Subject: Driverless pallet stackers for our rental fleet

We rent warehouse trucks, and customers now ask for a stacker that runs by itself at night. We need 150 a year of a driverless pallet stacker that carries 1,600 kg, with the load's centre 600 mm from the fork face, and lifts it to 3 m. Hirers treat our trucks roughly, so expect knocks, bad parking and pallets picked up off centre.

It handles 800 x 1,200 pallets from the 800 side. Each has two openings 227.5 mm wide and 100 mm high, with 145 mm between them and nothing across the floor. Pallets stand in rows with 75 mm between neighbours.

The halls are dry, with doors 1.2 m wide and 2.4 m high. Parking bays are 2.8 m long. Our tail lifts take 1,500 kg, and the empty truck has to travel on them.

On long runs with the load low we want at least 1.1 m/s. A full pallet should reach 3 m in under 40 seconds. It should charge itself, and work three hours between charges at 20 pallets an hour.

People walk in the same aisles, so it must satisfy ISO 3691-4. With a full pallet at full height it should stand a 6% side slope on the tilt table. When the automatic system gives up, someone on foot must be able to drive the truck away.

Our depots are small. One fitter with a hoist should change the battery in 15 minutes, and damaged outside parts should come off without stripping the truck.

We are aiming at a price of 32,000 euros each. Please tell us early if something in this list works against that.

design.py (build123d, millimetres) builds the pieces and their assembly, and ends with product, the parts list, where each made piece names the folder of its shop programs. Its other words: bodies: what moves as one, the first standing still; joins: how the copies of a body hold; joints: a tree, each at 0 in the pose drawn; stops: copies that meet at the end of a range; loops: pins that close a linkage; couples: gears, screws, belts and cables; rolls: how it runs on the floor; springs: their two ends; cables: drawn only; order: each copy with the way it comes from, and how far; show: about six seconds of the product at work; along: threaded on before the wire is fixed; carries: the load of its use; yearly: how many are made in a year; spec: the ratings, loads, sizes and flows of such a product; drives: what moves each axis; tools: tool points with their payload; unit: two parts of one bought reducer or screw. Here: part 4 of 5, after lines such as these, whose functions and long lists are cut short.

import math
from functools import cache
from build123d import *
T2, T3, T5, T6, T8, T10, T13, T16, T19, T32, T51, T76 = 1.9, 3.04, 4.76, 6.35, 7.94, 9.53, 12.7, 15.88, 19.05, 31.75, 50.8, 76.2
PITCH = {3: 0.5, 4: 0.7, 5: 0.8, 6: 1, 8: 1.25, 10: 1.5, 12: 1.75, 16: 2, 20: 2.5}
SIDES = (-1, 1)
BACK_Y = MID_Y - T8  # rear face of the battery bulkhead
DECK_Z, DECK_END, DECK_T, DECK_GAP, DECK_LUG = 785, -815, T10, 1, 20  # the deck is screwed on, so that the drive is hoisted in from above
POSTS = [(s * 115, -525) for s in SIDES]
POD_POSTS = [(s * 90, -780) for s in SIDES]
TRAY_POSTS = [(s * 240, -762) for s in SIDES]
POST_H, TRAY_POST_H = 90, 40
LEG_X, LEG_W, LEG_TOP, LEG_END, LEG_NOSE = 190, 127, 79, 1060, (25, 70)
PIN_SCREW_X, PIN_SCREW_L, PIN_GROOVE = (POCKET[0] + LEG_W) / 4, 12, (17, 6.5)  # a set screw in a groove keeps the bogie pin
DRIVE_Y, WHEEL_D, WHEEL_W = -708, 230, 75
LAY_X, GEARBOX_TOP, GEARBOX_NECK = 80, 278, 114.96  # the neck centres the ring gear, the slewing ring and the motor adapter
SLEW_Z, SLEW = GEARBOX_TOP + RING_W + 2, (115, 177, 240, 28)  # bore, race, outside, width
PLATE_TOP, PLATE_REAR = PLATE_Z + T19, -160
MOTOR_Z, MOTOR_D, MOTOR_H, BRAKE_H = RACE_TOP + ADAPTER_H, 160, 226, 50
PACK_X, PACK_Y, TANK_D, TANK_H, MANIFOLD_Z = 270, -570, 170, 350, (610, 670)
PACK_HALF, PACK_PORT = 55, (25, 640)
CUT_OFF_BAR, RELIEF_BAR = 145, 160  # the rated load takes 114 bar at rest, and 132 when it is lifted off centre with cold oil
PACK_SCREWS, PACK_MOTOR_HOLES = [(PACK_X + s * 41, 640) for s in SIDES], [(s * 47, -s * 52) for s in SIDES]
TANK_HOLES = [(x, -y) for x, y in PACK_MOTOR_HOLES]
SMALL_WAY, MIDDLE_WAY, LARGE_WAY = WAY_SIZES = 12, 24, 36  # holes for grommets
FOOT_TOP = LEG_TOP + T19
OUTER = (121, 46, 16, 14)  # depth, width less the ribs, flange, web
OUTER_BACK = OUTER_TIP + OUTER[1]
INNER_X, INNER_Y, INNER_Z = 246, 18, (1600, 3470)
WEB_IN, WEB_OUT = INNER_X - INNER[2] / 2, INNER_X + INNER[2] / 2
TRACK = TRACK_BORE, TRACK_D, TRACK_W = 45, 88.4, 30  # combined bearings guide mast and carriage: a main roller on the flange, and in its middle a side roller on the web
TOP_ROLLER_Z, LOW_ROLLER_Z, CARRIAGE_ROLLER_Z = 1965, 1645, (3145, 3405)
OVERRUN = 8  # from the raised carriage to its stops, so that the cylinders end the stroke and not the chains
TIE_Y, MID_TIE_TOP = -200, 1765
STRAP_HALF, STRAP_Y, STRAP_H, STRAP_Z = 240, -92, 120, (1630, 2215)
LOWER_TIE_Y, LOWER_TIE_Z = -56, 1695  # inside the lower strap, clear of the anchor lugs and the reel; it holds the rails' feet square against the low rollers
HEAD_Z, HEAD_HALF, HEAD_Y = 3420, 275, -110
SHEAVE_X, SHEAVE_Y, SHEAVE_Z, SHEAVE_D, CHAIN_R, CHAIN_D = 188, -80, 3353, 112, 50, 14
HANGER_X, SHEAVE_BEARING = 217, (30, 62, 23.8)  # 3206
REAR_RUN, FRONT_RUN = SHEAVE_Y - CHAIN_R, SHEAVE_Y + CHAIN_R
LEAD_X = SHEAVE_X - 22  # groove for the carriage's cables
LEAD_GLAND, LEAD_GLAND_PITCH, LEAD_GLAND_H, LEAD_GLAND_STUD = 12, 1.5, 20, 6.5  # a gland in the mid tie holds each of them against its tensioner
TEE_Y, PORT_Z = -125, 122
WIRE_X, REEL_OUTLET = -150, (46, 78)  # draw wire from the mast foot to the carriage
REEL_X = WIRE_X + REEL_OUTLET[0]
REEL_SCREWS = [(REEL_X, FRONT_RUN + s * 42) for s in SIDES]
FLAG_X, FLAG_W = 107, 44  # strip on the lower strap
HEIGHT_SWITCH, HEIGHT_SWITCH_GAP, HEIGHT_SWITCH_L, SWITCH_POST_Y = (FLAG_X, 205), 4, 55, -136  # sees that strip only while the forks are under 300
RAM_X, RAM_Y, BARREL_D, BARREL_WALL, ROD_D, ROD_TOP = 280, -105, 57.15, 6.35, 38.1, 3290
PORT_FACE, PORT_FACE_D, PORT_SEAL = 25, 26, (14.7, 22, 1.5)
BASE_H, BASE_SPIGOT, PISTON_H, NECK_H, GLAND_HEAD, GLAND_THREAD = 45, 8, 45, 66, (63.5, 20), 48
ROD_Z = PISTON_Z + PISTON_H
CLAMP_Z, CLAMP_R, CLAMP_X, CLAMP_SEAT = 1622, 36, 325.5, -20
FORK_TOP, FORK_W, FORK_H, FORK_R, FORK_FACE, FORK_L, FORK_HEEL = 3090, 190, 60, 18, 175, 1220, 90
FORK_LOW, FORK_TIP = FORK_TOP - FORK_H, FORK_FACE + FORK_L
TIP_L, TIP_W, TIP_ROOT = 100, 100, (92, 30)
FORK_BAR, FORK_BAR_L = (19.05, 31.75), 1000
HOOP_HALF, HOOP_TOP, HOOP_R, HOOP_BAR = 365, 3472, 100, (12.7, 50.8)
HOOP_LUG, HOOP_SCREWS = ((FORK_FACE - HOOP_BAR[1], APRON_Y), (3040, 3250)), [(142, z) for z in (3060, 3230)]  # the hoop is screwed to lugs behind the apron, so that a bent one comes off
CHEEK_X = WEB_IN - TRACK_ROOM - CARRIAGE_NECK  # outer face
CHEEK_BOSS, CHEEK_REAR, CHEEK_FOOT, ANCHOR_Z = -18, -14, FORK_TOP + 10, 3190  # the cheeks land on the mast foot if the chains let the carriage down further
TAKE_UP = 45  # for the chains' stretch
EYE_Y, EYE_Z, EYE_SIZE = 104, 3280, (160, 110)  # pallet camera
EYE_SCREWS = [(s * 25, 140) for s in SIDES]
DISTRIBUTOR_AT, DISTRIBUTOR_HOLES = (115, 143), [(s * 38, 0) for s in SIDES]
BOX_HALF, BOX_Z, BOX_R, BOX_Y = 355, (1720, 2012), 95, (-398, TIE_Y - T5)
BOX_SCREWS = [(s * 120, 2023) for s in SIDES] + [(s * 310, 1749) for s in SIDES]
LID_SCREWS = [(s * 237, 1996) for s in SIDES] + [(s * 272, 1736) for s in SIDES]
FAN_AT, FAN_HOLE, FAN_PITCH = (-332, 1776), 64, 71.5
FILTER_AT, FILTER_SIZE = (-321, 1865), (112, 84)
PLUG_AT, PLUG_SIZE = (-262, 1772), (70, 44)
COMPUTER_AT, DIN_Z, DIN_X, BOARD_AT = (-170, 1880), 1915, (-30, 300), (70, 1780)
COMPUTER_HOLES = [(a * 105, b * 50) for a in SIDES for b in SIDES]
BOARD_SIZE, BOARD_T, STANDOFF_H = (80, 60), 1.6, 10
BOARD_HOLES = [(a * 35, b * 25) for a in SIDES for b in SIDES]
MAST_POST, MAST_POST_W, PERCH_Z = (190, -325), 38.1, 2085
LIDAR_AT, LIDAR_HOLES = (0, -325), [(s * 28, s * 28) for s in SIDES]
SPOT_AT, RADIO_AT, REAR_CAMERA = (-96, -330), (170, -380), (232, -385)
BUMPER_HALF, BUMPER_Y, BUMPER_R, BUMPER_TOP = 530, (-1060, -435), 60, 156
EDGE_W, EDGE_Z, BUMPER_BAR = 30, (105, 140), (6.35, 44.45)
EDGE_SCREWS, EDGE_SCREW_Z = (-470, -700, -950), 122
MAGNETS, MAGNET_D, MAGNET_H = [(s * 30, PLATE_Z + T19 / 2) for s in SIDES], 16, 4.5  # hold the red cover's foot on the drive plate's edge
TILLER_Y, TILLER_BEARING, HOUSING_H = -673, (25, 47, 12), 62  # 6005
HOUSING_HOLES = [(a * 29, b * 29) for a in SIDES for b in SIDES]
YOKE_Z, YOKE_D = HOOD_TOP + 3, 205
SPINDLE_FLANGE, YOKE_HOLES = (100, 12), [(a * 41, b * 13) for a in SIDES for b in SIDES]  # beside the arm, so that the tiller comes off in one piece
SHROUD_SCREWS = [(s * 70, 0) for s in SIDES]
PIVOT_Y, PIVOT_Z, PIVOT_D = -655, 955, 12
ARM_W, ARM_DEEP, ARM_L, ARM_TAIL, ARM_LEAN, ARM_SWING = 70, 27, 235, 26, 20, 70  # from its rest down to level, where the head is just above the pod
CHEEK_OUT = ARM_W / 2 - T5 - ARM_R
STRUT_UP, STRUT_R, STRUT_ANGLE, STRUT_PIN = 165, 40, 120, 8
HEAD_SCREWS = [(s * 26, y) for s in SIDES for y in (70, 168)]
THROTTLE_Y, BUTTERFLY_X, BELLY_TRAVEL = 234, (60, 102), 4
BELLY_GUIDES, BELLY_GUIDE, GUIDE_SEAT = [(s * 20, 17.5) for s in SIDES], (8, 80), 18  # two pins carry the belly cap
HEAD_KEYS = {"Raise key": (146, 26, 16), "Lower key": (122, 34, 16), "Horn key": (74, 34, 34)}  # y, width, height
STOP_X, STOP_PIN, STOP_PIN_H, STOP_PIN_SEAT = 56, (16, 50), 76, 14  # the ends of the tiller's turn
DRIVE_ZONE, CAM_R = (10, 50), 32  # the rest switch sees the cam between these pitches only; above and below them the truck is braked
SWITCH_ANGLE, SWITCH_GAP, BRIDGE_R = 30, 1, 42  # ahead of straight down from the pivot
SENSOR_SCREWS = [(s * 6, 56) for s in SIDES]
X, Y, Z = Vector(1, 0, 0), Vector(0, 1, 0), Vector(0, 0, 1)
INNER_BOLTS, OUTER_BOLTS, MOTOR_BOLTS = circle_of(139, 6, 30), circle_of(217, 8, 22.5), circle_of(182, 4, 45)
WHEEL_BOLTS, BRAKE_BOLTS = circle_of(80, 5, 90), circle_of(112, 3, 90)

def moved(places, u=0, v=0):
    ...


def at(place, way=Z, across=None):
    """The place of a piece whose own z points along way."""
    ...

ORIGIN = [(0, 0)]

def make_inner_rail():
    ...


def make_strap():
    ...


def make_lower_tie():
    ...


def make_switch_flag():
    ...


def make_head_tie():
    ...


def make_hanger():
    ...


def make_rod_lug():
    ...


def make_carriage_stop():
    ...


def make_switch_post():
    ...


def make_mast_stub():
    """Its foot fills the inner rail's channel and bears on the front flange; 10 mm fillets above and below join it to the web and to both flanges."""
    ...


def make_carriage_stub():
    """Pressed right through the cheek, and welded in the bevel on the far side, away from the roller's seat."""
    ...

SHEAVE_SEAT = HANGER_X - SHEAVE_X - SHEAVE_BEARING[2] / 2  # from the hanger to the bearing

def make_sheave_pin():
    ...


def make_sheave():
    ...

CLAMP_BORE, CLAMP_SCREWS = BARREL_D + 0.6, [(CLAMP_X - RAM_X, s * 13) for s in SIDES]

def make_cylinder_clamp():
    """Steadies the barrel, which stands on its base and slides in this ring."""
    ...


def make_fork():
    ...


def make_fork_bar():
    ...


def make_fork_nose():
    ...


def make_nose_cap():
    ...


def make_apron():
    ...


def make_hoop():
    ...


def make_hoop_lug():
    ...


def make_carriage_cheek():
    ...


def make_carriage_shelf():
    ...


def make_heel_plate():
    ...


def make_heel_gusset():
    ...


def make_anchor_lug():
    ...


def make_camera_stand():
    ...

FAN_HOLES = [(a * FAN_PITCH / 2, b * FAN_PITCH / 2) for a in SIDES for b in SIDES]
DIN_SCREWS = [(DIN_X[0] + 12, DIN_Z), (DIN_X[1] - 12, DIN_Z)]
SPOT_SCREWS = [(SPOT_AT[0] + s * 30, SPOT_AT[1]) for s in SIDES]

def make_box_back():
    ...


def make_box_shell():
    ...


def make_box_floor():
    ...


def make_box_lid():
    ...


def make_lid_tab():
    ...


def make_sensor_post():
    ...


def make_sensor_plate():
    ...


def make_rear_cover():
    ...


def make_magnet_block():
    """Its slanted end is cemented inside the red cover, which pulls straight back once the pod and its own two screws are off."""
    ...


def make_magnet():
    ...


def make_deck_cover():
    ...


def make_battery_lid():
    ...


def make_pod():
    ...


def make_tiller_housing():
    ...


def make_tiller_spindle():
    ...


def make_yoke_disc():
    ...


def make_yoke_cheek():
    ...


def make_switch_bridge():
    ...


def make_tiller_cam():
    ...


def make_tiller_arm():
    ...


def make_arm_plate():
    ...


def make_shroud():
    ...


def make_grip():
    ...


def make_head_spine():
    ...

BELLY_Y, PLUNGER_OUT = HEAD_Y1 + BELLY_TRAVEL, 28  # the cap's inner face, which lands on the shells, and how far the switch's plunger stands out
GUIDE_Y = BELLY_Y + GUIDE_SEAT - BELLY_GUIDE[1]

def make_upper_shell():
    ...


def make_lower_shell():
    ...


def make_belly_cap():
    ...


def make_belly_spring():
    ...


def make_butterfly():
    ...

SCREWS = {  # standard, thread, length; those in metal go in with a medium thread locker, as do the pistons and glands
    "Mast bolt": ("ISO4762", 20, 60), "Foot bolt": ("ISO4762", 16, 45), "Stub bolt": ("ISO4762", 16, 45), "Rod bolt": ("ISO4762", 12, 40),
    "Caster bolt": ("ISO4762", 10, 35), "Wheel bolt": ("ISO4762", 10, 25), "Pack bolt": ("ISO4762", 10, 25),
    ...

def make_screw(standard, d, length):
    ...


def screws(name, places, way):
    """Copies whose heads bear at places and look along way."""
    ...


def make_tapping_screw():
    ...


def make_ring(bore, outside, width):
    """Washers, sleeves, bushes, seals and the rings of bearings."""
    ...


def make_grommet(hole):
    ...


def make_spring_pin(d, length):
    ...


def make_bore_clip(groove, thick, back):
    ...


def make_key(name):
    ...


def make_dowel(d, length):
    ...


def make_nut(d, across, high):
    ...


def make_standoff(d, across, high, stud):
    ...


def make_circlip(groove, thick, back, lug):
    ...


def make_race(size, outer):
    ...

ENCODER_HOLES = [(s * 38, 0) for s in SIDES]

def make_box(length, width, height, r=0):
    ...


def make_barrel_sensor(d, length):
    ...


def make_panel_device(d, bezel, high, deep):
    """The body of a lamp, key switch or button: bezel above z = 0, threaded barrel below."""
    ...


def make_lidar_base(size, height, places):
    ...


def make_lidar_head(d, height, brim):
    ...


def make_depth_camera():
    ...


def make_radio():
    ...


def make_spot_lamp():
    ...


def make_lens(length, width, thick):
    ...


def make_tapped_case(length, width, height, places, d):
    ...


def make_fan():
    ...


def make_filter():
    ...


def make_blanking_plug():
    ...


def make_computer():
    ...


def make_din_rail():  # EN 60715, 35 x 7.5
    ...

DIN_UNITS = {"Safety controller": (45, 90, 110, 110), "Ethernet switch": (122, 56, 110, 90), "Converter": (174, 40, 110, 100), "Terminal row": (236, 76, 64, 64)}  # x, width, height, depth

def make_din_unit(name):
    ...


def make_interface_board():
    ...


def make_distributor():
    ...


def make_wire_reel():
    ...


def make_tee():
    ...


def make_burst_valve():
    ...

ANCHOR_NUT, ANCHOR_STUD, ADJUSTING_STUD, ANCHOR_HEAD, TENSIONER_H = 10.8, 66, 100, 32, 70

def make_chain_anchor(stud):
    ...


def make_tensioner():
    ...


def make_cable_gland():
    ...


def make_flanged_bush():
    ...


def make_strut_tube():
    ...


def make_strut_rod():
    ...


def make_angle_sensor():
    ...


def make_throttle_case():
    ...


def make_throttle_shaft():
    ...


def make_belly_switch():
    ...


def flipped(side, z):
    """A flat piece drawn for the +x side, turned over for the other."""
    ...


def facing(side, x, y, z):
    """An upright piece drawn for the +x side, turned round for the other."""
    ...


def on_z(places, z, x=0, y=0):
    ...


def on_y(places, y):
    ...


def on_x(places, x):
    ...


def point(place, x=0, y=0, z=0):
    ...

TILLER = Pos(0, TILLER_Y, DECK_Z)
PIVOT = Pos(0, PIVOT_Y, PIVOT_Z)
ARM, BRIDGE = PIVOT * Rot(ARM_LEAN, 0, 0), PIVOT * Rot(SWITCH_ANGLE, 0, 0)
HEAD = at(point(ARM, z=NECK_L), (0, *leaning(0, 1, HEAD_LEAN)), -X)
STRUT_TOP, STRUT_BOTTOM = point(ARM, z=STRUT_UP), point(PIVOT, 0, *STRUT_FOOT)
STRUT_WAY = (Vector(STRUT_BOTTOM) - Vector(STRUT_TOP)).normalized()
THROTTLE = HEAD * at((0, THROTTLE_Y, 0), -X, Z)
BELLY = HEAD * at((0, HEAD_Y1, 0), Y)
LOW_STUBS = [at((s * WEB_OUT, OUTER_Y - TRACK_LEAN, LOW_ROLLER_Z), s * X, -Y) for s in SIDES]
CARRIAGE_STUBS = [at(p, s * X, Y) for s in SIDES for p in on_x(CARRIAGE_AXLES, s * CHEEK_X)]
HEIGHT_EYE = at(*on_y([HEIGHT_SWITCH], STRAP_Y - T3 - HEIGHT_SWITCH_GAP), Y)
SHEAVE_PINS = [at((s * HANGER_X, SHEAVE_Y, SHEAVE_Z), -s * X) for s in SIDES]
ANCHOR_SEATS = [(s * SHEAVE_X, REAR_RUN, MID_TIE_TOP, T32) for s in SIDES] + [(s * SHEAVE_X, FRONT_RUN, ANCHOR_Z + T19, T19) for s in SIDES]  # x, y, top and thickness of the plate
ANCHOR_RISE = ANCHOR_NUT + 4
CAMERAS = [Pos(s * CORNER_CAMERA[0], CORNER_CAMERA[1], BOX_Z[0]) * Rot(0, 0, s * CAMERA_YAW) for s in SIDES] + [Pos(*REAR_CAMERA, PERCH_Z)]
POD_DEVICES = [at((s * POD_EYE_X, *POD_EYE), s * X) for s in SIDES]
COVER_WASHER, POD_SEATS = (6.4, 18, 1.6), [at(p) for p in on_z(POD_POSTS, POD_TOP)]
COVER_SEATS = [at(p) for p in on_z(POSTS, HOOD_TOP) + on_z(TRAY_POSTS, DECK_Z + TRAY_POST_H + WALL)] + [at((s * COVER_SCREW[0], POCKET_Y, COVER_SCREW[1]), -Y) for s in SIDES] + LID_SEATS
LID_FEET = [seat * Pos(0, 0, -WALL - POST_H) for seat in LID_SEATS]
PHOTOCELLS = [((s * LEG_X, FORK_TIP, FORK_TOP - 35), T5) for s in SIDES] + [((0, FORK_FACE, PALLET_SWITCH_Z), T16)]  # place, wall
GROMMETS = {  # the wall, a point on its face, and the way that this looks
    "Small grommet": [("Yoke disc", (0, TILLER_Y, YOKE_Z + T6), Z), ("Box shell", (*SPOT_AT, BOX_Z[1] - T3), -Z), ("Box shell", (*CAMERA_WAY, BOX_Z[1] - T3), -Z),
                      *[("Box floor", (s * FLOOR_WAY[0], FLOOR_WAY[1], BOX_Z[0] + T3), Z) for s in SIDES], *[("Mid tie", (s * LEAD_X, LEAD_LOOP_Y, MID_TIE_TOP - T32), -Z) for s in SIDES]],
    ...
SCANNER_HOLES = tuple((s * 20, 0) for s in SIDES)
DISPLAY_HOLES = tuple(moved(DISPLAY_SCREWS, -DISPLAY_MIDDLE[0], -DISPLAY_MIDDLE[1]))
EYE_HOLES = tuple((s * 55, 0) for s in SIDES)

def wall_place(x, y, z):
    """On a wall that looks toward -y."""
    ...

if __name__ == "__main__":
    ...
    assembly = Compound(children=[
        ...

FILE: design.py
        *screws("Rod bolt", [(s * RAM_X, RAM_Y, ROD_TOP + T19) for s in SIDES], Z),  # Rod bolt
        *[Pos(s * RAM_X, RAM_Y, 0) * flipped(s, CLAMP_Z) * make_cylinder_clamp() for s in SIDES],  # Cylinder clamp
        *screws("Clamp screw", [(s * CLAMP_X, RAM_Y + CLAMP_SEAT, CLAMP_Z + z) for s in SIDES for _, z in CLAMP_SCREWS], -Y),  # Clamp screw
        *[at((s * (RAM_X - PORT_FACE), RAM_Y, PORT_Z), -s * X) * make_ring(*PORT_SEAL) for s in SIDES],  # Port seal
        *[at((s * (RAM_X - PORT_FACE - PORT_SEAL[2]), RAM_Y, PORT_Z), -s * X) * make_burst_valve() for s in SIDES],  # Burst valve
        Pos(0, TEE_Y, FOOT_TOP) * make_tee(),  # Tee-1
        *screws("Tee screw", [(0, TEE_Y + s * 21, FOOT_TOP + 6) for s in SIDES], Z),  # Tee screw
        Pos(REEL_X, FRONT_RUN, FOOT_TOP) * Rot(0, 0, 90) * make_wire_reel(),  # Height encoder-1
        *screws("Reel screw", on_z(REEL_SCREWS, FOOT_TOP + 4), Z),  # Reel screw
        Pos(FLAG_X, SWITCH_POST_Y, 0) * make_switch_post(),  # Switch post-1
        HEIGHT_EYE * make_barrel_sensor(18, HEIGHT_SWITCH_L),  # Height switch-1
        *[at(*on_y([HEIGHT_SWITCH], y), Y) * make_nut(18, 24, 4) for y in (SWITCH_POST_Y - T8 - 4, SWITCH_POST_Y)],  # Height switch nut
        *screws("Wire screw", [(WIRE_X, FRONT_RUN, ANCHOR_Z)], -Z),  # Wire screw
        *[Pos(s * INNER_X, INNER_Y, INNER_Z[0]) * make_inner_rail() for s in SIDES],  # Inner rail
        *[Pos(0, 0, z) * make_strap() for z in STRAP_Z],  # Strap
        Pos(0, 0, LOWER_TIE_Z) * make_lower_tie(),  # Lower tie-1
        Pos(FLAG_X, STRAP_Y, 0) * make_switch_flag(),  # Switch flag-1
        Pos(0, 0, HEAD_Z) * make_head_tie(),  # Head tie-1
        *[Pos(s * (HANGER_X + T19 / 2), 0, 0) * make_hanger() for s in SIDES],  # Hanger
        *[flipped(s, ROD_TOP + T19 / 2) * make_rod_lug() for s in SIDES],  # Rod lug
        *[Pos(s * (WEB_IN - 12), INNER_Y, CARRIAGE_ROLLER_Z[1] + TRACK_D / 2 + OVERRUN) * make_carriage_stop() for s in SIDES],  # Carriage stop
        *[place * make_mast_stub() for place in LOW_STUBS],  # Mast stub
        *[place * make_sheave_pin() for place in SHEAVE_PINS],  # Sheave pin
        *[place * Pos(0, 0, SHEAVE_SEAT) * make_race(SHEAVE_BEARING, False) for place in SHEAVE_PINS],  # Sheave bearing inner
        *[place * Pos(0, 0, SHEAVE_SEAT) * make_race(SHEAVE_BEARING, True) for place in SHEAVE_PINS],  # Sheave bearing outer
        *[place * Pos(0, 0, HANGER_X - SHEAVE_X) * make_sheave() for place in SHEAVE_PINS],  # Sheave
        *[place * Pos(0, 0, SHEAVE_SEAT + SHEAVE_BEARING[2] + 0.05) * make_circlip(28.6, 1.5, 3.5, 5) for place in SHEAVE_PINS],  # Sheave circlip
        *[place * Pos(0, 0, SHEAVE_SEAT + SHEAVE_BEARING[2] + 0.05) * make_bore_clip(65, 2, 5.5) for place in SHEAVE_PINS],  # Bore circlip
        *[Pos(x, y, z + ANCHOR_RISE) * make_chain_anchor(ANCHOR_STUD) for x, y, z, _ in ANCHOR_SEATS[:2]],  # Chain anchor
        *[Pos(x, y, z + ANCHOR_RISE + TAKE_UP) * make_chain_anchor(ADJUSTING_STUD) for x, y, z, _ in ANCHOR_SEATS[2:]],  # Adjusting anchor
        *[Pos(s * LEAD_X, FRONT_RUN, ANCHOR_Z + T19) * make_tensioner() for s in SIDES],  # Cable tensioner
        *[Pos(s * LEAD_X, REAR_RUN, MID_TIE_TOP) * make_cable_gland() for s in SIDES],  # Cable gland
        *[Pos(x, y, z - k * (t + ANCHOR_NUT)) * make_nut(12, 18, ANCHOR_NUT) for x, y, z, t in ANCHOR_SEATS for k in (0, 1)],  # Anchor nut
        *[Pos(s * LEG_X, FORK_TIP - TIP_L, FORK_TOP) * make_fork() for s in SIDES],  # Fork
        *[Pos(s * LEG_X + k * (FORK_W / 2 - T8 - FORK_BAR[0] / 2), FORK_HEEL, FORK_LOW) * make_fork_bar() for s in SIDES for k in SIDES],  # Fork bar
        *[Pos(s * LEG_X, FORK_TIP - TIP_L, FORK_TOP) * make_fork_nose() for s in SIDES],  # Fork nose
        *[Pos(s * LEG_X, FORK_TIP - TIP_L, FORK_TOP) * make_nose_cap() for s in SIDES],  # Nose cap
        Pos(0, FORK_FACE, 0) * make_apron(),  # Apron-1
        Pos(0, FORK_FACE, 0) * make_hoop(),  # Hoop-1
        *[Pos(s * (HOOP_HALF - HOOP_BAR[0] - T13 / 2), 0, 0) * make_hoop_lug() for s in SIDES],  # Hoop lug
        *[c for s in SIDES for c in screws("Hoop screw", on_x(HOOP_SCREWS, s * HOOP_HALF), s * X)],  # Hoop screw
        *[Pos(s * (CHEEK_X - T32 / 2), 0, 0) * make_carriage_cheek() for s in SIDES],  # Carriage cheek
        Pos(0, 0, FORK_TOP) * make_carriage_shelf(),  # Carriage shelf-1
        Pos(0, FORK_HEEL + T13, 0) * make_heel_plate(),  # Heel plate-1
        *[facing(s, 0, FORK_HEEL + T13 / 2, 0) * make_heel_gusset() for s in SIDES],  # Heel gusset
        *[flipped(s, ANCHOR_Z + T19 / 2) * make_anchor_lug() for s in SIDES],  # Anchor lug
        *[place * make_carriage_stub() for place in CARRIAGE_STUBS],  # Carriage stub
        Pos() * make_camera_stand(),  # Camera stand-1
        *screws("Stand screw", on_z(EYE_SCREWS, FORK_TOP + T13 + T5), Z),  # Stand screw
        at((0, EYE_Y + T5, EYE_Z), Y, X) * make_tapped_case(156, 92, 44, EYE_HOLES, 5),  # Pallet camera-1
        at((0, EYE_Y + T5 + 44, EYE_Z), Y, X) * make_lens(124, 50, 1.5),  # Pallet camera window-1
        *screws("Camera screw", on_y(moved(EYE_HOLES, 0, EYE_Z), EYE_Y), -Y),  # Camera screw
        Pos(*DISTRIBUTOR_AT, FORK_TOP + T13) * make_distributor(),  # Distributor-1
        *screws("Distributor screw", on_z(DISTRIBUTOR_HOLES, FORK_TOP + T13 + 6, *DISTRIBUTOR_AT), Z),  # Distributor screw
        *[at(p, Y) * Pos(0, 0, -0.5) * make_barrel_sensor(18, 40) for p, _ in PHOTOCELLS],  # Photocell
        *[at(p, Y) * Pos(0, 0, -wall - 4) * make_nut(18, 24, 4) for p, wall in PHOTOCELLS],  # Photocell nut
        Pos(0, TIE_Y, 0) * make_box_back(),  # Box back-1
        Pos() * make_box_shell(),  # Box shell-1
        Pos(0, 0, BOX_Z[0]) * make_box_floor(),  # Box floor-1
        *[Pos(x, BOX_Y[0] + T6 / 2, z) * Rot(0, 180 * (z > DIN_Z), 0) * make_lid_tab() for x, z in LID_SCREWS],  # Lid tab
        Pos(0, BOX_Y[0], 0) * make_box_lid(),  # Box lid-1
        *screws("Lid screw", on_y(LID_SCREWS, BOX_Y[0] - T2), -Y),  # Lid screw
        *screws("Box screw", on_y(BOX_SCREWS, BOX_Y[1]), -Y),  # Box screw
        Pos(*MAST_POST, BOX_Z[1]) * make_sensor_post(),  # Sensor post-1
        Pos(0, 0, PERCH_Z) * make_sensor_plate(),  # Sensor plate-1
        Pos(*LIDAR_AT, PERCH_Z + T5) * make_lidar_base(76, 33, tuple(LIDAR_HOLES)),  # Lidar-1
        Pos(*LIDAR_AT, PERCH_Z + T5 + 33) * make_lidar_head(72, 42, 100),  # Lidar head-1
        *screws("Lidar screw", on_z(LIDAR_HOLES, PERCH_Z, *LIDAR_AT), -Z),  # Lidar screw
        Pos(*RADIO_AT, PERCH_Z + T5) * make_radio(),  # Radio-1
        *[place * make_depth_camera() for place in CAMERAS],  # Depth camera
        *[place * at((0, -14, -30), -Y, X) * make_box(122, 30, 1.5, 3) for place in CAMERAS],  # Depth camera window
        *screws("Stem screw", [point(CAMERAS[0], z=T3), point(CAMERAS[1], z=T3), point(CAMERAS[2], z=T5)], Z) + screws("Stem screw", [(*RADIO_AT, PERCH_Z)], -Z),  # Stem screw
        Pos(*SPOT_AT, BOX_Z[1]) * make_spot_lamp(),  # Spot lamp-1
        wall_place(SPOT_AT[0], SPOT_AT[1] - 38, BOX_Z[1] + 57) * make_lens(78, 46, 3),  # Spot lens-1
        *screws("Spot screw", on_z(SPOT_SCREWS, BOX_Z[1] - T3), -Z),  # Spot screw
        at((T3 - BOX_HALF, *FAN_AT), X, Y) * make_fan(),  # Fan-1
        *screws("Fan screw", on_x(moved(FAN_HOLES, *FAN_AT), -BOX_HALF), -X),  # Fan screw
        at((-BOX_HALF, *FILTER_AT), -X, Y) * make_filter(),  # Filter grille-1
        at((-BOX_HALF, *PLUG_AT), -X, Z) * make_blanking_plug(),  # Blanking plug-1
        wall_place(COMPUTER_AT[0], BOX_Y[1], COMPUTER_AT[1]) * make_computer(),  # Computer-1
        *screws("Computer screw", on_y(moved(COMPUTER_HOLES, *COMPUTER_AT), BOX_Y[1] - 3), -Y),  # Computer screw
        wall_place(0, BOX_Y[1], DIN_Z) * make_din_rail(),  # DIN rail-1
        *screws("Rail screw", on_y(DIN_SCREWS, BOX_Y[1] - 1), -Y),  # Rail screw
        wall_place(DIN_UNITS["Safety controller"][0], BOX_Y[1], DIN_Z) * make_din_unit("Safety controller"),  # Safety controller-1
        wall_place(DIN_UNITS["Ethernet switch"][0], BOX_Y[1], DIN_Z) * make_din_unit("Ethernet switch"),  # Ethernet switch-1
        wall_place(DIN_UNITS["Converter"][0], BOX_Y[1], DIN_Z) * make_din_unit("Converter"),  # Converter-1
        wall_place(DIN_UNITS["Terminal row"][0], BOX_Y[1], DIN_Z) * make_din_unit("Terminal row"),  # Terminal row-1
        *[at(p, -Y) * make_standoff(3, 5.5, STANDOFF_H, 4) for p in on_y(moved(BOARD_HOLES, *BOARD_AT), BOX_Y[1])],  # Board standoff
        wall_place(BOARD_AT[0], BOX_Y[1] - STANDOFF_H, BOARD_AT[1]) * make_interface_board(),  # Interface board-1
        *screws("Board screw", on_y(moved(BOARD_HOLES, *BOARD_AT), BOX_Y[1] - STANDOFF_H - BOARD_T), -Y),  # Board screw
        *[at(p, way) * make_grommet(SMALL_WAY) for _, p, way in GROMMETS["Small grommet"]],  # Small grommet
        *[at(p, way) * make_grommet(MIDDLE_WAY) for _, p, way in GROMMETS["Middle grommet"]],  # Middle grommet
        *[at(p, way) * make_grommet(LARGE_WAY) for _, p, way in GROMMETS["Large grommet"]],  # Large grommet
        Pos() * make_rear_cover(),  # Rear cover-1
        *[at(p, -Y, across) * make_magnet_block() for p, across in zip(on_y(MAGNETS, DRIVE_Y + PLATE_REAR - MAGNET_H), (X, Z))],  # Magnet block
        *[at(p, -Y) * make_magnet() for p in on_y(MAGNETS, DRIVE_Y + PLATE_REAR)],  # Cover magnet
        Pos() * make_deck_cover(),  # Deck cover-1
        Pos() * make_battery_lid(),  # Battery lid-1
        Pos() * make_pod(),  # Pod-1
        *[place * make_standoff(6, 10, POST_H, 6) for place in [Pos(*p, DECK_Z) for p in POSTS + POD_POSTS] + LID_FEET],  # Tall post

        *[Pos(*p, DECK_Z) * make_standoff(6, 10, TRAY_POST_H, 6) for p in TRAY_POSTS],  # Short post
        *[place * make_ring(*COVER_WASHER) for place in COVER_SEATS + POD_SEATS],  # Cover washer
        *[place * Pos(0, 0, COVER_WASHER[2]) * make_screw(*SCREWS["Cover screw"]) for place in COVER_SEATS],  # Cover screw
        *[place * Pos(0, 0, COVER_WASHER[2]) * make_screw(*SCREWS["Pod screw"]) for place in POD_SEATS],  # Pod screw
        POD_DEVICES[0] * make_panel_device(16, 24, 14, 32),  # Key switch-1
        POD_DEVICES[1] * make_panel_device(16, 22, 8, 32),  # Start button-1
        POD_DEVICES[0] * Pos(0, 0, -12) * make_nut(16, 19, 4),  # Key switch nut-1
        POD_DEVICES[1] * Pos(0, 0, -12) * make_nut(16, 19, 4),  # Start button nut-1
        TILLER * make_tiller_housing(),  # Tiller housing-1
        *screws("Housing screw", on_z(HOUSING_HOLES, DECK_Z + 10, 0, TILLER_Y), Z),  # Housing screw
        *[TILLER * Pos(0, 0, z) * make_race(TILLER_BEARING, False) for z in (2, HOUSING_H - TILLER_BEARING[2])],  # Tiller bearing inner
        *[TILLER * Pos(0, 0, z) * make_race(TILLER_BEARING, True) for z in (2, HOUSING_H - TILLER_BEARING[2])],  # Tiller bearing outer
        TILLER * make_tiller_spindle(),  # Tiller spindle-1
        TILLER * Pos(0, 0, 0.75) * make_circlip(23.9, 1.2, 3, 4.4),  # Spindle circlip-1
        TILLER * Pos(0, 0, -24) * make_ring(25.1, 32, 8),  # Angle magnet-1
        TILLER * Pos(0, 0, -DECK_T) * make_angle_sensor(),  # Angle sensor-1
        *screws("Sensor screw", on_z(SENSOR_SCREWS, DECK_Z - DECK_T - 4, 0, TILLER_Y), -Z),  # Sensor screw
        TILLER * at((0, -STOP_PIN_SEAT, STOP_PIN_H), -Y) * make_spring_pin(*STOP_PIN),  # Stop pin-1
        Pos(0, TILLER_Y, YOKE_Z) * make_yoke_disc(),  # Yoke disc-1
        *screws("Yoke screw", on_z(YOKE_HOLES, YOKE_Z + T6, 0, TILLER_Y), Z),  # Yoke screw
        *[PIVOT * Pos(s * (CHEEK_OUT - T8 / 2), 0, 0) * make_yoke_cheek() for s in SIDES],  # Yoke cheek
        *[PIVOT * at((s * CHEEK_OUT, 0, 0), s * X) * make_flanged_bush() for s in SIDES],  # Pivot bush
        BRIDGE * make_switch_bridge(),  # Switch bridge-1
        BRIDGE * Pos(0, 0, -CAM_R - SWITCH_GAP) * make_barrel_sensor(8, 22),  # Rest switch-1
        PIVOT * at((-ARM_W / 2, 0, 0), X) * make_dowel(PIVOT_D, ARM_W),  # Pivot pin-1
        Pos(0, TILLER_Y, YOKE_Z + T6) * make_shroud(),  # Shroud-1
        *screws("Shroud screw", on_z(SHROUD_SCREWS, YOKE_Z + T6 + 6, 0, TILLER_Y), Z),  # Shroud screw
        ARM * make_tiller_arm(),  # Tiller arm-1
        ARM * make_tiller_cam(),  # Tiller cam-1
        ARM * Pos(0, T5 - ARM_DEEP, 0) * make_arm_plate(),  # Arm plate-1
        at(STRUT_TOP, STRUT_WAY, X) * make_strut_tube(),  # Gas spring tube-1
        at(STRUT_TOP, STRUT_WAY, X) * make_strut_rod(),  # Gas spring rod-1
        at(STRUT_TOP, X) * Pos(0, 0, -ARM_W / 2) * make_spring_pin(STRUT_PIN, ARM_W),  # Upper strut pin-1
        at(STRUT_BOTTOM, X) * Pos(0, 0, -25) * make_spring_pin(STRUT_PIN, 50),  # Lower strut pin-1
        *[at(STRUT_TOP, s * X) * Pos(0, 0, 4.8) * make_ring(8.2, 12, 25) for s in SIDES],  # Long sleeve
        *[at(STRUT_BOTTOM, s * X) * Pos(0, 0, 4.8) * make_ring(8.2, 12, 12) for s in SIDES],  # Short sleeve
        HEAD * make_grip(),  # Grip-1
        HEAD * make_head_spine(),  # Head spine-1
        HEAD * make_upper_shell(),  # Upper shell-1
        HEAD * make_lower_shell(),  # Lower shell-1
        HEAD * make_key("Raise key"),  # Raise key-1
        HEAD * make_key("Lower key"),  # Lower key-1
        HEAD * make_key("Horn key"),  # Horn key-1
        *[HEAD * at((x, y, -8), -Z) * make_tapping_screw() for x, y in HEAD_SCREWS],  # Head screw
        THROTTLE * make_throttle_case(),  # Throttle sensor-1
        THROTTLE * make_throttle_shaft(),  # Throttle shaft-1
        *[THROTTLE * flipped(-s, s * BUTTERFLY_X[1]) * make_butterfly() for s in SIDES],  # Butterfly
        *[THROTTLE * flipped(s, s * BUTTERFLY_X[1]) * make_screw(*SCREWS["Butterfly screw"]) for s in SIDES],  # Butterfly screw
        BELLY * make_belly_switch(),  # Belly switch-1
        BELLY * Pos(0, 0, -10) * make_dowel(10, 10 + PLUNGER_OUT),  # Belly plunger-1
        BELLY * Pos(0, 0, 2) * make_belly_spring(),  # Belly spring-1
        HEAD * make_belly_cap(),  # Belly cap-1
        *[HEAD * at(p, Y) * make_dowel(*BELLY_GUIDE) for p in on_y(BELLY_GUIDES, GUIDE_Y)],  # Belly guide
    ])


# ---- The product ----
def each(name, *numbers):
    """Copies 1 to n of a piece, or m to n."""
    first, last = (1, *numbers)[-2:]
    return [f"{name}-{k}" for k in range(first, last + 1)]


def one(*names):
    return [name if name[-1].isdigit() or name[0] == "@" else name + "-1" for name in names]


def thread(male, d, start, end, pitch=None):
    return {"male": male, "d": d, "pitch": pitch or PITCH[d], "from": list(start), "to": list(end)}


def tapped(places, d, start, end):
    return [thread(False, d, (*p, start), (*p, end)) for p in places]


def made(material, finish, *names, **more):
    return {name: {"folder": name.lower().replace(" ", "_"), "material": material, "finish": finish, **more} for name in names}


def unit(label, **parts):
    """The parts of a bought unit: name=(material, finish, grams, threads)."""
    return {name.replace("_", " "): {"bought": label, "material": p[0], "finish": p[1], "grams": p[2], **({"threads": p[3]} if len(p) > 3 else {})} for name, p in parts.items()}


S235, S355, C45, CRMO, AL6061 = "mild steel S235", "structural steel S355", "steel C45", "alloy steel 42CrMo4", "aluminium 6061-T6"
STEEL, ALUMINIUM, PU = "steel", "aluminium", "polyurethane"
BLACK, ZINC, DARK, GREY, RED, YELLOW = "#1d1e20 paint", "zinc steel", "#18191b plastic", "#9a9da1 plastic", "#e8201c plastic", "#d9a514 plastic"
BARREL_THREAD = lambda d, deep: [thread(True, d, (0, 0, -deep), (0, 0, 0), 1 if d < 20 else 1.5)]
NUT_THREAD = lambda d, high: [thread(False, d, (0, 0, 0), (0, 0, high), 1 if d < 20 else 1.5)]
POST_THREADS = lambda d, high, stud: [thread(True, d, (0, 0, -stud), (0, 0, 0)), thread(False, d, (0, 0, high), (0, 0, high - 2.2 * d))]

pieces = {
    **made(S235, BLACK, "Left side", "Right side", "Skirt", "Front bulkhead", "Battery bulkhead", "Battery floor", "Caster shelf", "Deck plate", "Cover tab", "Ear shelf", "Bumper tab", "Side guard",
           "Rear guard", "Bumper plate", "Bumper rail", "Scanner bracket", "Display plate", "Strap", "Hoop", "Hoop lug", "Camera stand", "Box back", "Box shell", "Box floor", "Box lid", "Lid tab", "Sensor post",
           "Sensor plate", "Yoke disc", "Yoke cheek", "Tiller arm", "Arm plate", "Grip", "Head spine", "Fork nose", "Nose cap", "Carriage shelf", "Tiller stop", "Lid lug", "Switch bridge",
           "Tiller cam", "Deck lug", "Switch post", "Switch flag"),
    **made(S235, "blackened steel", "Caster shim"), **made(S355, "blackened steel", "Stop plate", "Stop lug"),
    **made(S355, BLACK, "Leg", "Drive plate", "Ear", "Bogie plate", "Mast foot", "Top tie", "Mid tie", "Tie web", "Mast lug", "Head tie", "Lower tie", "Hanger",
           "Rod lug", "Carriage stop", "Mast stub", "Carriage stub", "Sheave pin", "Fork", "Fork bar", "Apron", "Carriage cheek", "Heel plate", "Heel gusset", "Anchor lug", "Cylinder barrel", "Cylinder base",
           "Leg tie", "Leg brace"),
    **made(S355, BLACK, "Cylinder neck", threads=[thread(False, GLAND_THREAD, (0, 0, NECK_H), (0, 0, NECK_H - 25), 1.5)]),
    **made("cast iron", "blackened steel", "Gland", threads=[thread(True, GLAND_THREAD, (0, 0, -22), (0, 0, -5), 1.5)]),
    **made(C45, STEEL, "Piston", threads=[thread(True, 16, (0, 0, PISTON_H + 24), (0, 0, PISTON_H + 4))]),
    **made(C45, "chrome", "Piston rod", threads=[thread(False, 16, (0, 0, 0), (0, 0, 28)), thread(False, 12, (0, 0, ROD_TOP - ROD_Z), (0, 0, ROD_TOP - ROD_Z - 26))]),
    **made(C45, "blackened steel", "Roller axle", "Bogie pin", "Top stub", "Sheave", "Ring gear", "Tiller spindle"),
    **made(CRMO, "blackened steel", "Pinion"),
    **made(AL6061, ALUMINIUM, "Motor adapter", "Tiller housing", "Cylinder clamp", "Controller plate"),
    **made("ABS", RED, "Rear cover"), **made("ABS", DARK, "Deck cover", "Battery lid", "Magnet block"),
    **made("PETG", RED, "Belly cap", "Butterfly"), **made("PETG", DARK, "Pod", "Shroud", "Upper shell"), **made("PETG", "#6c6f73 plastic", "Lower shell"),
    **made("spring steel", STEEL, "Belly spring"),
    **made("FR4", "green", "Interface board"),
    **{name: {"bought": f"{standard} M{d}x{length}", **({"finish": ZINC} if name in ("Mast bolt", "Guard screw", "Lid screw") else {})} for name, (standard, d, length) in SCREWS.items()},
    "Head screw": {"bought": "TAPPING 4.2x25"}, "Mast washer": {"bought": "ISO7089 M20"}, "Anchor nut": {"bought": "ISO4032 M12"},
    "Pin screw": {"bought": f"ISO4026 M6x{PIN_SCREW_L}"}, "Pivot pin": {"bought": "ISO2338 12x70"}, "Belly guide": {"bought": "ISO2338 8x80"},
    **{name: {"bought": f"coiled spring pin ISO 8748 {size}, heavy duty", "material": "spring steel", "finish": "blackened steel", "grams": grams}
       for name, size, grams in (("Stop pin", "16 x 50", 50), ("Upper strut pin", "8 x 70", 18), ("Lower strut pin", "8 x 50", 13))},
    **unit("sealed ball bearing 25 x 47 x 12 (6005-2RS)", Tiller_bearing_inner=(STEEL, STEEL, 30), Tiller_bearing_outer=(STEEL, STEEL, 50)),
    **unit("double-row ball bearing 30 x 62 x 23.8 (3206-2RS)", Sheave_bearing_inner=(STEEL, STEEL, 110), Sheave_bearing_outer=(STEEL, STEEL, 180)),
    **unit("hot-rolled mast I profile 129.6 x 72 for 88.4 rollers, 18MnNb6, yield 430 MPa, straightened and cut to length", Inner_rail=(S355, BLACK, 58700)),
    **{f"{hand} outer rail": {"bought": f"hot-rolled ribbed mast U profile 121 x 55 for 88.4 rollers, track 89 +-0.3, 18MnNb6, yield 430 MPa, straightened, cut to length and drilled, {hand.lower()}-handed",
                             "material": S355, "finish": BLACK, "grams": 45600,
                             "threads": [thread(False, 6, (x, -s * OUTER[0] / 2, z), (x, -s * (OUTER[0] / 2 - 18), z)) for x, z in moved(CLAMP_SCREWS, RAM_X - OUTER_BACK, CLAMP_Z - FOOT_TOP)]}
       for s, hand in zip(SIDES, ("Left", "Right"))},
    **unit("main roller of a combined mast bearing, 45 x 88.4 x 30, sealed, 68 kN", Track_roller_hub=(STEEL, STEEL, 330), Track_roller=(STEEL, "blackened steel", 730)),
    **unit("side roller of a combined mast bearing, on needles, sealed, 23 kN, in its holder", Side_roller_holder=(STEEL, STEEL, 140), Side_roller=(STEEL, STEEL, 40)),
    **unit("pack of two shim rings 35 x 45 x 0.5, DIN 988", Roller_shim=(STEEL, STEEL, 5)),
    "Bore circlip": {"bought": "bore circlip DIN 472 62 x 2, groove 65 x 2.15", "material": "spring steel", "finish": "blackened steel", "grams": 11, "flexible": True},
    **{name: {"bought": f"shaft circlip DIN 471 {size}", "material": "spring steel", "finish": "blackened steel", "grams": grams, "flexible": True}
       for name, size, grams in (("Sheave circlip", "30 x 1.5, groove 28.6 x 1.6", 3), ("Spindle circlip", "25 x 1.2, groove 23.9 x 1.3", 2))},
    **unit("wrapped plain bush 20 x 23 x 8", Bogie_bush=("bronze", "bronze", 6)),
    **unit("flanged plain bush 12 x 14 x 8", Pivot_bush=("bronze", "bronze", 11)),
    **unit("spacer sleeve 8.2 x 12 x 25", Long_sleeve=("PA6", DARK, 2)),
    **unit("spacer sleeve 8.2 x 12 x 12", Short_sleeve=("PA6", DARK, 1)),
    **unit("parallel key 6 x 6 x 20, DIN 6885 B", Pinion_key=(STEEL, STEEL, 6)),
    **unit("wide washer ISO 7093 6.4 x 18 x 1.6", Cover_washer=(STEEL, "blackened steel", 3)),
    **unit("shaft end washer 8.4 x 32 x 4", Base_washer=(STEEL, ZINC, 23)),
    **unit("sensor lock nut M8 x 1", Switch_nut=("brass", "chrome", 3, NUT_THREAD(8, 4))),
    **unit("sensor lock nut M18 x 1", Photocell_nut=("brass", "chrome", 8, NUT_THREAD(18, 4))),
    **unit("serrated sensor lock nut M18 x 1", Height_switch_nut=(STEEL, ZINC, 8, NUT_THREAD(18, 4))),
    **{name: {"bought": f"push-in cable grommet for a {d} hole", "material": "rubber", "finish": "black rubber", "grams": grams} for name, d, grams in zip(GROMMETS, WAY_SIZES, (0.6, 1.6, 2.7))},
    **unit("shaft end washer 6.4 x 28 x 3", Pinion_washer=(STEEL, ZINC, 14)),
    **unit("load roller 80 x 70, polyurethane on steel, two 6204 ball bearings, 700 kg", Load_roller_core=(STEEL, STEEL, 900), Load_roller_tyre=(PU, YELLOW, 210)),
    **unit("sprung swivel castor 115 x 55, polyurethane, 500 kg", Caster_plate=(STEEL, ZINC, 1700), Caster_fork=(STEEL, ZINC, 1300), Caster_core=(STEEL, STEEL, 1600), Caster_tyre=(PU, YELLOW, 300)),
    **unit("drive wheel 230 x 75, polyurethane on iron, 1500 kg", Drive_rim=("cast iron", BLACK, 5000), Drive_tyre=(PU, YELLOW, 1150)),
    **unit("helical-bevel wheel gearbox 30:1, 300 N m driving, 600 N m emergency braking, oil filled", Gearbox_case=("cast iron", "dark grey paint", 17000, tapped(INNER_BOLTS, 8, GEARBOX_TOP, 264)), Gearbox_input=(STEEL, STEEL, 400), Gearbox_layshaft=(STEEL, STEEL, 2000),
           Gearbox_output=(STEEL, STEEL, 3300, tapped(WHEEL_BOLTS, 10, 10, 22)), Gearbox_taper_bearing=(STEEL, STEEL, 260), Gearbox_lip_seal=("rubber NBR", "black rubber", 25)),
    **unit("sealed crossed roller slewing bearing 115 x 240 x 28, static 135 kN", Slewing_inner_ring=(STEEL, STEEL, 3000), Slewing_outer_ring=(STEEL, STEEL, 3800, tapped(OUTER_BOLTS, 8, SLEW[3], 0))),
    **unit("AC traction motor 24 V 1.5 kW, 4.5 N m at 3200 rpm, 76 A", Traction_motor=(ALUMINIUM, ALUMINIUM, 13000, tapped(BRAKE_BOLTS, 6, MOTOR_H, MOTOR_H - 14)), Motor_rotor=(STEEL, STEEL, 6500)),
    **unit("spring-applied motor brake 16 N m, 24 V 30 W, with varistor", Brake=(STEEL, ZINC, 3000, tapped(ENCODER_HOLES, 4, BRAKE_H, BRAKE_H - 10)), Brake_disc=(STEEL, STEEL, 250)),
    **unit("hollow-shaft safety encoder, two channels of 1024 lines, 24 V", Motor_encoder=(ALUMINIUM, DARK, 180)),
    **unit("three-phase servo motor 24 V 400 W with two-channel multi-turn absolute safety encoder PL d and planetary gearbox 50:1", Steering_motor=(ALUMINIUM, BLACK, 4200), Steering_output=(STEEL, STEEL, 220, tapped(ORIGIN, 6, 0.4, 18))),
    **unit("short inductive safety proximity switch M8 x 1, two channels, PL d, 24 V, range 2", Rest_switch=("brass", "chrome", 12, BARREL_THREAD(8, 22))),
    **unit("inductive safety proximity switch M18 x 1, two channels, PL d, 24 V, range 8", Height_switch=("brass", "chrome", 70, BARREL_THREAD(18, HEIGHT_SWITCH_L))),
    **{name: {"bought": f"self-adhesive membrane key {w} x {h}, 24 V 50 mA", "material": "PET", "finish": "#3b3c3e plastic", "grams": 1} for name, (_, w, h) in HEAD_KEYS.items()},
    **unit("diffuse photoelectric sensor M18 x 1, 24 V", Photocell=("brass", "chrome", 45, BARREL_THREAD(18, 40))),
    **unit("AC traction controller 24 V 250 A, CAN", Traction_controller=(ALUMINIUM, DARK, 1700)),
    **unit("pump motor controller 24 V 300 A with low-side valve driver and enable input, CAN", Pump_controller=(ALUMINIUM, DARK, 1700)),
    **unit("three-phase steering servo controller 24 V 60 A with encoder input, CAN", Steering_controller=(ALUMINIUM, DARK, 600)),
    **unit("main contactor 24 V 300 A with mirror contact, coil 0.6 A with varistor", Main_contactor=("PA6", DARK, 600)),
    **unit("panel relay 24 V 30 A, coil 0.1 A", Key_relay=("PA6", DARK, 90)),
    **unit("plug-in terminal block 24 V 20 A and CAN, six sockets", Control_terminals=("PA6", GREY, 160)),
    **unit("plug-in terminal block 24 V 4 A, 48 poles, twenty sockets", Safety_terminals=("PA6", YELLOW, 260)),
    **unit("fuse block, 300 A main and 15 A control", Fuse_block=("PA6", DARK, 200)),
    **unit("bolt-down fuse 40 A in its holder", Steering_fuse=("PA6", DARK, 60)),
    **unit("horn 24 V 2 A", Horn=(STEEL, DARK, 250)),
    **unit(f"hydraulic power pack, gear pump 9 l/min, check valve, {RELIEF_BAR} bar relief valve, blocking valve and proportional lowering valve in series, both normally closed, 24 V 0.8 A",
           Pack_manifold=(ALUMINIUM, ALUMINIUM, 4800, [thread(False, 10, (x - PACK_X, BACK_Y - PACK_Y, z), (x - PACK_X, BACK_Y - PACK_Y - 22, z)) for x, z in PACK_SCREWS]
                          + tapped(PACK_MOTOR_HOLES, 6, MANIFOLD_Z[1], MANIFOLD_Z[1] - 16) + [thread(False, 14, (-PACK_HALF, 0, PACK_PORT[1]), (16 - PACK_HALF, 0, PACK_PORT[1]), 1.5)])),
    **unit("oil pressure sensor 250 bar, M14 x 1.5 with seal, 24 V", Pressure_sensor=(STEEL, STEEL, 70, [thread(True, 14, (0, 0, -12), (0, 0, 0), 1.5)])),
    **unit("oil tank 7 l with filler, breather and O-ring", Pack_tank=(STEEL, "dark grey paint", 3300, tapped(TANK_HOLES, 6, 0, -10))),
    **unit("DC pump motor 24 V 3 kW, 190 A", Pack_motor=(STEEL, BLACK, 13000)),
    **unit("hose burst valve M14 x 1.5", Burst_valve=(STEEL, ZINC, 70, [thread(True, 14, (0, 0, -12), (0, 0, 0), 1.5)])),
    **unit("hydraulic tee block, 3 x M14 x 1.5", Tee=(STEEL, ZINC, 300)),
    **unit("bonded seal M14, 14.7 x 22 x 1.5, nitrile, 400 bar", Port_seal=(STEEL, ZINC, 2)),
    **unit("nitrile rod wiper in a steel case, 38.1 x 47.6 x 6.4", Rod_wiper=("rubber NBR", "black rubber", 5)),
    **unit("fabric-backed nitrile piston seal 38 x 44.45 x 7, 250 bar", Piston_seal=("rubber NBR", "black rubber", 5)),
    "Guide band": {"bought": "piston guide band 9.5 x 1.5, bronze-filled PTFE, cut to length", "material": "PTFE", "finish": "#5a4632 plastic", "grams": 6, "flexible": True},
    **unit("anchor bolt M12 for leaf chain BL544", Chain_anchor=(STEEL, "blackened steel", 130, [thread(True, 12, (0, 0, -ANCHOR_STUD), (0, 0, 0))])),
    **unit("long anchor bolt M12 for leaf chain BL544", Adjusting_anchor=(STEEL, "blackened steel", 160, [thread(True, 12, (0, 0, -ADJUSTING_STUD), (0, 0, 0))])),
    **unit("sprung cable tensioner M12 for a 6 mm cable, 50 mm of take-up", Cable_tensioner=(STEEL, "blackened steel", 60, [thread(True, 12, (0, 0, -16), (0, 0, 0))])),
    **unit("cable gland M12 x 1.5 for a 6 mm cable, strain relief 75 N", Cable_gland=("brass", "chrome", 12, [thread(True, LEAD_GLAND, (0, 0, -LEAD_GLAND_STUD), (0, 0, 0), LEAD_GLAND_PITCH)])),
    **unit("neodymium pot magnet 16 x 4.5, 70 N", Cover_magnet=(STEEL, ZINC, 6)),
    **unit("LiFePO4 traction battery 24 V 212 Ah in a ballast case, with BMS, thermistors, charge contactor, 125 A charge fuse and latching plug", Battery=(STEEL, "dark grey paint", 200000), Battery_plug=("PC", "#4a0d0d plastic", 400)),
    **unit("charging contact, one pole, 24 V 100 A", Charging_block=("PA6", DARK, 120), Charging_shoe=("copper", "copper", 210)),
    **unit("panel lamp 16 mm, LED 24 V", Status_lamp=("brass", "chrome", 20, BARREL_THREAD(16, 30)), Status_lamp_lens=("PC", DARK, 0.4), Status_lamp_nut=("brass", "chrome", 4, NUT_THREAD(16, 4))),
    **unit("key switch 16 mm, off, automatic and manual, one supply and two mode contacts, 24 V 5 A", Key_switch=("brass", "chrome", 35, BARREL_THREAD(16, 32)), Key_switch_nut=("brass", "chrome", 4, NUT_THREAD(16, 4))),
    **unit("push button 16 mm, 24 V 2 A", Start_button=("brass", "chrome", 25, BARREL_THREAD(16, 32)), Start_button_nut=("brass", "chrome", 4, NUT_THREAD(16, 4))),
    **unit("emergency stop mushroom 22 mm, 2 NC", Stop_button=("PA6", DARK, 40, BARREL_THREAD(22, 45)), Stop_button_head=("PA6", RED, 14), Stop_button_nut=("PA6", GREY, 4, NUT_THREAD(22, 6))),
    **unit("contact safety edge 35 x 30, two channels, on its aluminium rail", Safety_edge=("rubber EPDM", "#3b3c3e rubber", 1300),
           Edge_carrier=(ALUMINIUM, DARK, 900, [thread(False, 5, (s * (BUMPER_HALF - EDGE_W), y, EDGE_SCREW_Z), (s * (BUMPER_HALF - EDGE_W + 8), y, EDGE_SCREW_Z)) for s in SIDES for y in EDGE_SCREWS])),
    **unit("safety laser scanner PL d, 270 degrees, protective field 3 m, two OSSD outputs, Ethernet, 24 V 4 W", Low_scanner=(ALUMINIUM, DARK, 170, tapped(SCANNER_HOLES, 4, 0, 10)), Low_scanner_head=("PC", "#4a1416 plastic", 60)),
    **unit("navigation lidar 360 degrees, PoE 8 W", Lidar=(ALUMINIUM, DARK, 400, tapped(LIDAR_HOLES, 4, 0, 10)), Lidar_head=("PC", "#c4161c plastic", 200)),
    **unit("obstacle depth camera, PoE 4 W", Depth_camera=(ALUMINIUM, DARK, 260, tapped(ORIGIN, 6, 0, -12)), Depth_camera_window=("PC", "#5e1518 plastic", 8)),
    **unit("pallet camera, time of flight, PoE 10 W", Pallet_camera=(ALUMINIUM, DARK, 800, tapped(EYE_HOLES, 5, 0, 12.5)), Pallet_camera_window=("PC", "#2a1012 plastic", 10)),
    **unit("sensor distributor, four M12 sockets, 24 V", Distributor=("PBT", DARK, 60)),
    **unit("wireless client with aerial, PoE 3 W", Radio=("ABS", "white plastic", 90, tapped(ORIGIN, 6, 0, 12))),
    **unit("blue spot warning lamp, LED 24 V 6 W", Spot_lamp=(ALUMINIUM, DARK, 550, tapped(moved(SPOT_SCREWS, -SPOT_AT[0], -SPOT_AT[1]), 5, 0, 8)), Spot_lens=("PC", "#55585c plastic", 12)),
    **unit("touch display 10 inch, PoE 8 W", Display=("ABS", DARK, 1100, tapped(DISPLAY_HOLES, 4, 0, 10)), Display_glass=("glass", "#39424d plastic", 70)),
    **unit("absolute draw-wire encoder 3.5 m, CAN, 24 V", Height_encoder=(ALUMINIUM, DARK, 450)),
    **unit("fan 80 x 25, 24 V 2 W", Fan=("PBT", DARK, 80, tapped(FAN_HOLES, 4, 0, 25))),
    **unit("push-in air outlet grille 112 x 84", Filter_grille=("ABS", GREY, 50)),
    **unit("oval blanking plug 70 x 44", Blanking_plug=("rubber", "#b4b6b8 rubber", 18)),
    **unit("fanless navigation computer 12 V 35 W, Ethernet, CAN, digital outputs", Computer=(ALUMINIUM, ALUMINIUM, 1600)),
    **unit("top-hat rail 35 x 7.5, EN 60715", DIN_rail=(STEEL, ZINC, 110)),
    **unit("two-channel safety controller PL d, 24 V 5 W, twenty-four inputs, speed and steering angle monitor, eight 2 A outputs, rail clip", Safety_controller=("PC", YELLOW, 500)),
    **unit("Ethernet switch, 12 ports, 8 with PoE of 60 W in all, 24 V 6 W, rail clip", Ethernet_switch=(ALUMINIUM, GREY, 600)),
    **unit("DC converter 24 V to 12 V 120 W, rail clip", Converter=(ALUMINIUM, ALUMINIUM, 520)),
    **unit("plug-in terminal block 24 V 20 A and CAN, eight sockets, rail clip", Terminal_row=("PA6", GREY, 150)),
    **unit("male-female hexagon spacer M3 x 10", Board_standoff=("brass", "brass", 2, POST_THREADS(3, STANDOFF_H, 4))),
    **unit("male-female hexagon spacer M6 x 90", Tall_post=(STEEL, ZINC, 58, POST_THREADS(6, POST_H, 6))),
    **unit("male-female hexagon spacer M6 x 40", Short_post=(STEEL, ZINC, 25, POST_THREADS(6, TRAY_POST_H, 6))),
    **unit("magnet ring 25 x 32 x 8", Angle_magnet=("ferrite", "dark grey", 12)),
    **unit("off-axis Hall angle sensor, two channels, 5 V", Angle_sensor=("PA6", DARK, 20)),
    **unit("gas spring 8/18, stroke 50, 179 between its eyes, 500 N", Gas_spring_tube=(STEEL, BLACK, 90), Gas_spring_rod=(STEEL, "blackened steel", 45)),
    **unit("Hall throttle sensor with centring spring and through shaft, 5 V", Throttle_sensor=("PA6", DARK, 40), Throttle_shaft=(STEEL, STEEL, 110, [thread(False, 4, (0, 0, s * (BUTTERFLY_X[1] - 4)), (0, 0, s * (BUTTERFLY_X[1] - 16))) for s in SIDES])),
    **unit("plunger switch, 24 V 2 A, trips at 2 of its 5 mm", Belly_switch=("PA6", DARK, 12), Belly_plunger=(STEEL, STEEL, 22)),
}


def roller_seats(first, last):
    """What stands still in those combined bearings."""
    return [c for name in ("Track roller hub", "Roller shim", "Side roller holder") for c in each(name, first, last)] + each("Holder screw", 2 * first - 1, 2 * last)


ROLLERS, ROLLER_HUBS = each("Track roller", 8), each("Track roller hub", 8)
bodies = {
    "frame": [],
    "drive unit": one("Gearbox case", "Gearbox lip seal", "Ring gear", "Slewing inner ring", "Motor adapter", "Traction motor", "Stop plate", "Brake", "Motor encoder") + each("Gearbox taper bearing", 2)
    + each("Inner ring bolt", 6) + each("Motor bolt", 2) + each("Stop bolt", 2) + each("Brake screw", 3) + each("Encoder screw", 2),
    "drive wheel": one("Gearbox output", "Drive rim", "Drive tyre") + each("Wheel bolt", 5),
    "layshaft": one("Gearbox layshaft"),
    "rotor": one("Gearbox input", "Motor rotor", "Brake disc"),
    "pinion": one("Steering output", "Pinion", "Pinion key", "Pinion washer", "Pinion screw"),
    "inner mast": one("Head tie", "Lower tie", "Switch flag") + roller_seats(3, 4)
    + [c for name in ("Inner rail", "Strap", "Hanger", "Rod lug", "Carriage stop", "Mast stub", "Sheave pin", "Sheave bearing inner", "Sheave circlip", "Piston", "Piston seal", "Guide band", "Piston rod", "Rod bolt") for c in each(name, 2)],
    "carriage": one("Apron", "Hoop", "Carriage shelf", "Heel plate", "Camera stand", "Pallet camera", "Pallet camera window", "Distributor", "Wire screw") + each("Fork bar", 4) + each("Hoop screw", 4) + each("Carriage stub", 4) + roller_seats(5, 8)
    + each("Adjusting anchor", 2) + each("Cable tensioner", 2) + each("Anchor nut", 5, 8) + each("Photocell", 3) + each("Photocell nut", 3) + [c for name in ("Fork", "Fork nose", "Nose cap", "Carriage cheek", "Heel gusset", "Hoop lug", "Anchor lug", "Stand screw", "Camera screw", "Distributor screw") for c in each(name, 2)],
    **{f"sheave {k}": [f"Sheave-{k}", f"Sheave bearing outer-{k}", f"Bore circlip-{k}"] for k in (1, 2)},
    **{f"track roller {k}": [copy] for k, copy in enumerate(ROLLERS, 1)},
    **{f"side roller {k}": [copy] for k, copy in enumerate(each("Side roller", 8), 1)},
    **{f"bogie {k}": [c for name in ("Bogie plate", "Bogie bush", "Roller axle") for c in each(name, 2 * k - 1, 2 * k)] for k in (1, 2)},
    **{f"load roller {k}": [f"Load roller core-{k}", f"Load roller tyre-{k}"] for k in range(1, 5)},
    **{f"caster {k}": [f"Caster fork-{k}"] for k in (1, 2)},
    **{f"caster wheel {k}": [f"Caster core-{k}", f"Caster tyre-{k}"] for k in (1, 2)},
    "yoke": one("Tiller spindle", "Spindle circlip", "Angle magnet", "Stop pin", "Yoke disc", "Small grommet", "Shroud", "Lower strut pin", "Switch bridge", "Rest switch", "Switch nut") + each("Yoke screw", 4)
    + [c for name in ("Tiller bearing inner", "Yoke cheek", "Pivot bush", "Shroud screw", "Short sleeve") for c in each(name, 2)],
    "tiller": one("Tiller arm", "Tiller cam", "Arm plate", "Pivot pin", "Upper strut pin", "Grip", "Head spine", "Upper shell", "Lower shell", "Throttle sensor", "Belly switch", "Belly spring", *HEAD_KEYS) + each("Long sleeve", 2) + each("Head screw", 4),
    "strut tube": one("Gas spring tube"),
    "strut rod": one("Gas spring rod"),
    "throttle": one("Throttle shaft") + each("Butterfly", 2) + each("Butterfly screw", 2),
    "belly": one("Belly plunger", "Belly cap") + each("Belly guide", 2),
}


def joined(how, *pairs):
    """Each pair is a copy and the copies that it is joined to. A # stands for both sides' numbers."""
    return [[*one(a.replace("#", k), b.replace("#", k)), how] for a, *others in pairs for b in others for k in ("12" if "#" in a + b else "1")]


SIDE_PLATES, OUTER_RAILS = one("Left side", "Right side"), one("Left outer rail", "Right outer rail")
joins = [
    # MAG fillet welds; the seams at the cylinders' bases lie in V grooves and are dressed flush
    *joined("weld", ("Leg-#", "Battery floor", "Front bulkhead", "Battery bulkhead", "Leg tie", "Leg brace-#"), ("Battery floor", "Front bulkhead", "Battery bulkhead"),
            ("Battery bulkhead", "Drive plate", "Caster shelf-#", "Deck lug-5", "Deck lug-6"),
            ("Skirt", "Caster shelf-#", "Bumper tab-2", "Bumper tab-4", "Bumper tab-5", "Bumper tab-6"), ("Deck plate", "Cover tab-#", "Tiller stop-#"), ("Ear shelf-#", "Front bulkhead", "Ear-#"),
            *[(side, "Battery floor", "Front bulkhead", "Battery bulkhead", "Drive plate", "Skirt", f"Caster shelf-{k}", f"Ear shelf-{k}", f"Ear-{k}", f"Lid lug-{k}", f"Bumper tab-{2 * k - 1}", *each("Deck lug", 2 * k - 1, 2 * k))
              for k, side in enumerate(SIDE_PLATES, 1)],
            ("Bumper plate", "Bumper rail"),
            *[(rail, "Mast foot", "Top tie", "Mid tie", f"Mast lug-{k}") for k, rail in enumerate(OUTER_RAILS, 1)],
            ("Tie web", "Top tie", "Mid tie"), ("Display plate", "Right outer rail"), ("Mast foot", "Switch post"), ("Strap", "Switch flag"), ("Strap-1", "Lower tie"),
            ("Inner rail-#", "Strap-1", "Strap-2", "Head tie", "Lower tie", "Hanger-#", "Rod lug-#", "Carriage stop-#", "Mast stub-#"), ("Carriage cheek-#", "Heel plate", "Heel gusset-#"), ("Heel plate", "Carriage shelf"),
            ("Hanger-#", "Head tie", "Rod lug-#", "Sheave pin-#"), ("Cylinder barrel-#", "Cylinder base-#", "Cylinder neck-#"),
            ("Fork-#", "Apron", "Nose cap-#", "Fork nose-#", "Carriage cheek-#", "Heel plate", "Heel gusset-#"), ("Fork nose-#", "Nose cap-#"), ("Fork-1", "Fork bar-1", "Fork bar-2"), ("Fork-2", "Fork bar-3", "Fork bar-4"),
            ("Apron", "Hoop lug-#", "Carriage cheek-#", "Carriage shelf"), ("Carriage cheek-#", "Carriage shelf", "Anchor lug-#"), ("Carriage cheek-1", "Carriage stub-1", "Carriage stub-2"), ("Carriage cheek-2", "Carriage stub-3", "Carriage stub-4"),
            ("Box shell", "Box back", "Box floor", "Lid tab-1", "Lid tab-2", "Sensor post"), ("Box floor", "Box back", "Lid tab-3", "Lid tab-4"), ("Sensor post", "Sensor plate"),
            ("Yoke disc", "Yoke cheek-#"), ("Switch bridge", "Yoke cheek-#"), ("Tiller arm", "Arm plate", "Tiller cam", "Grip", "Head spine"), ("Grip", "Head spine")),
    *joined("press", ("Gland-#", "Rod wiper-#"), *[(f"Bogie plate-{k}", f"Bogie bush-{k}", *each("Roller axle", k - 1 + k % 2, k + k % 2)) for k in range(1, 5)],
            *zip(each("Top stub", 2) + each("Mast stub", 2) + each("Carriage stub", 4), ROLLER_HUBS), ("Sheave pin-#", "Sheave bearing inner-#"), ("Sheave-#", "Sheave bearing outer-#"),
            ("Motor rotor", "Gearbox input", "Brake disc"),  # both are splines, and the disc floats on its own
            ("Tiller housing", "Tiller bearing outer-#"), ("Tiller spindle", "Tiller bearing inner-#", "Stop pin"),
            ("Yoke cheek-#", "Pivot bush-#", "Lower strut pin"), ("Tiller arm", "Pivot pin", "Upper strut pin"), ("Box shell", "Filter grille", "Blanking plug"), ("Status lamp-#", "Status lamp lens-#"),
            ("Battery", "Battery plug")),  # the plug is pushed in by hand and held by its sprung contacts
    *joined("press", *[(wall, f"{name}-{k}") for name, seats in GROMMETS.items() for k, (wall, _, _) in enumerate(seats, 1)]),
    *joined("glue", ("Tiller spindle", "Angle magnet"), ("Belly cap", "Belly plunger", "Belly guide-#"), ("Magnet block-#", "Rear cover", "Cover magnet-#"), ("Lower shell", *HEAD_KEYS)),
    *joined("magnet", ("Drive plate", "Cover magnet-#")),
    *joined("clamp", ("DIN rail", *DIN_UNITS)),
]


def hinge(name, on, place, axis, **more):
    return {"name": name, "type": "hinge", "on": on, "moves": more.pop("moves", name), "at": list(place), "axis": list(axis), **more}


def slide(name, on, moves, place, axis, span, **more):
    return {"name": name, "type": "slide", "on": on, "moves": moves, "at": list(place), "axis": list(axis), "range": span, **more}


def way_of(place, x=0, y=0, z=0):
    return [round(v, 6) for v in (place * Pos(x, y, z)).position - place.position]
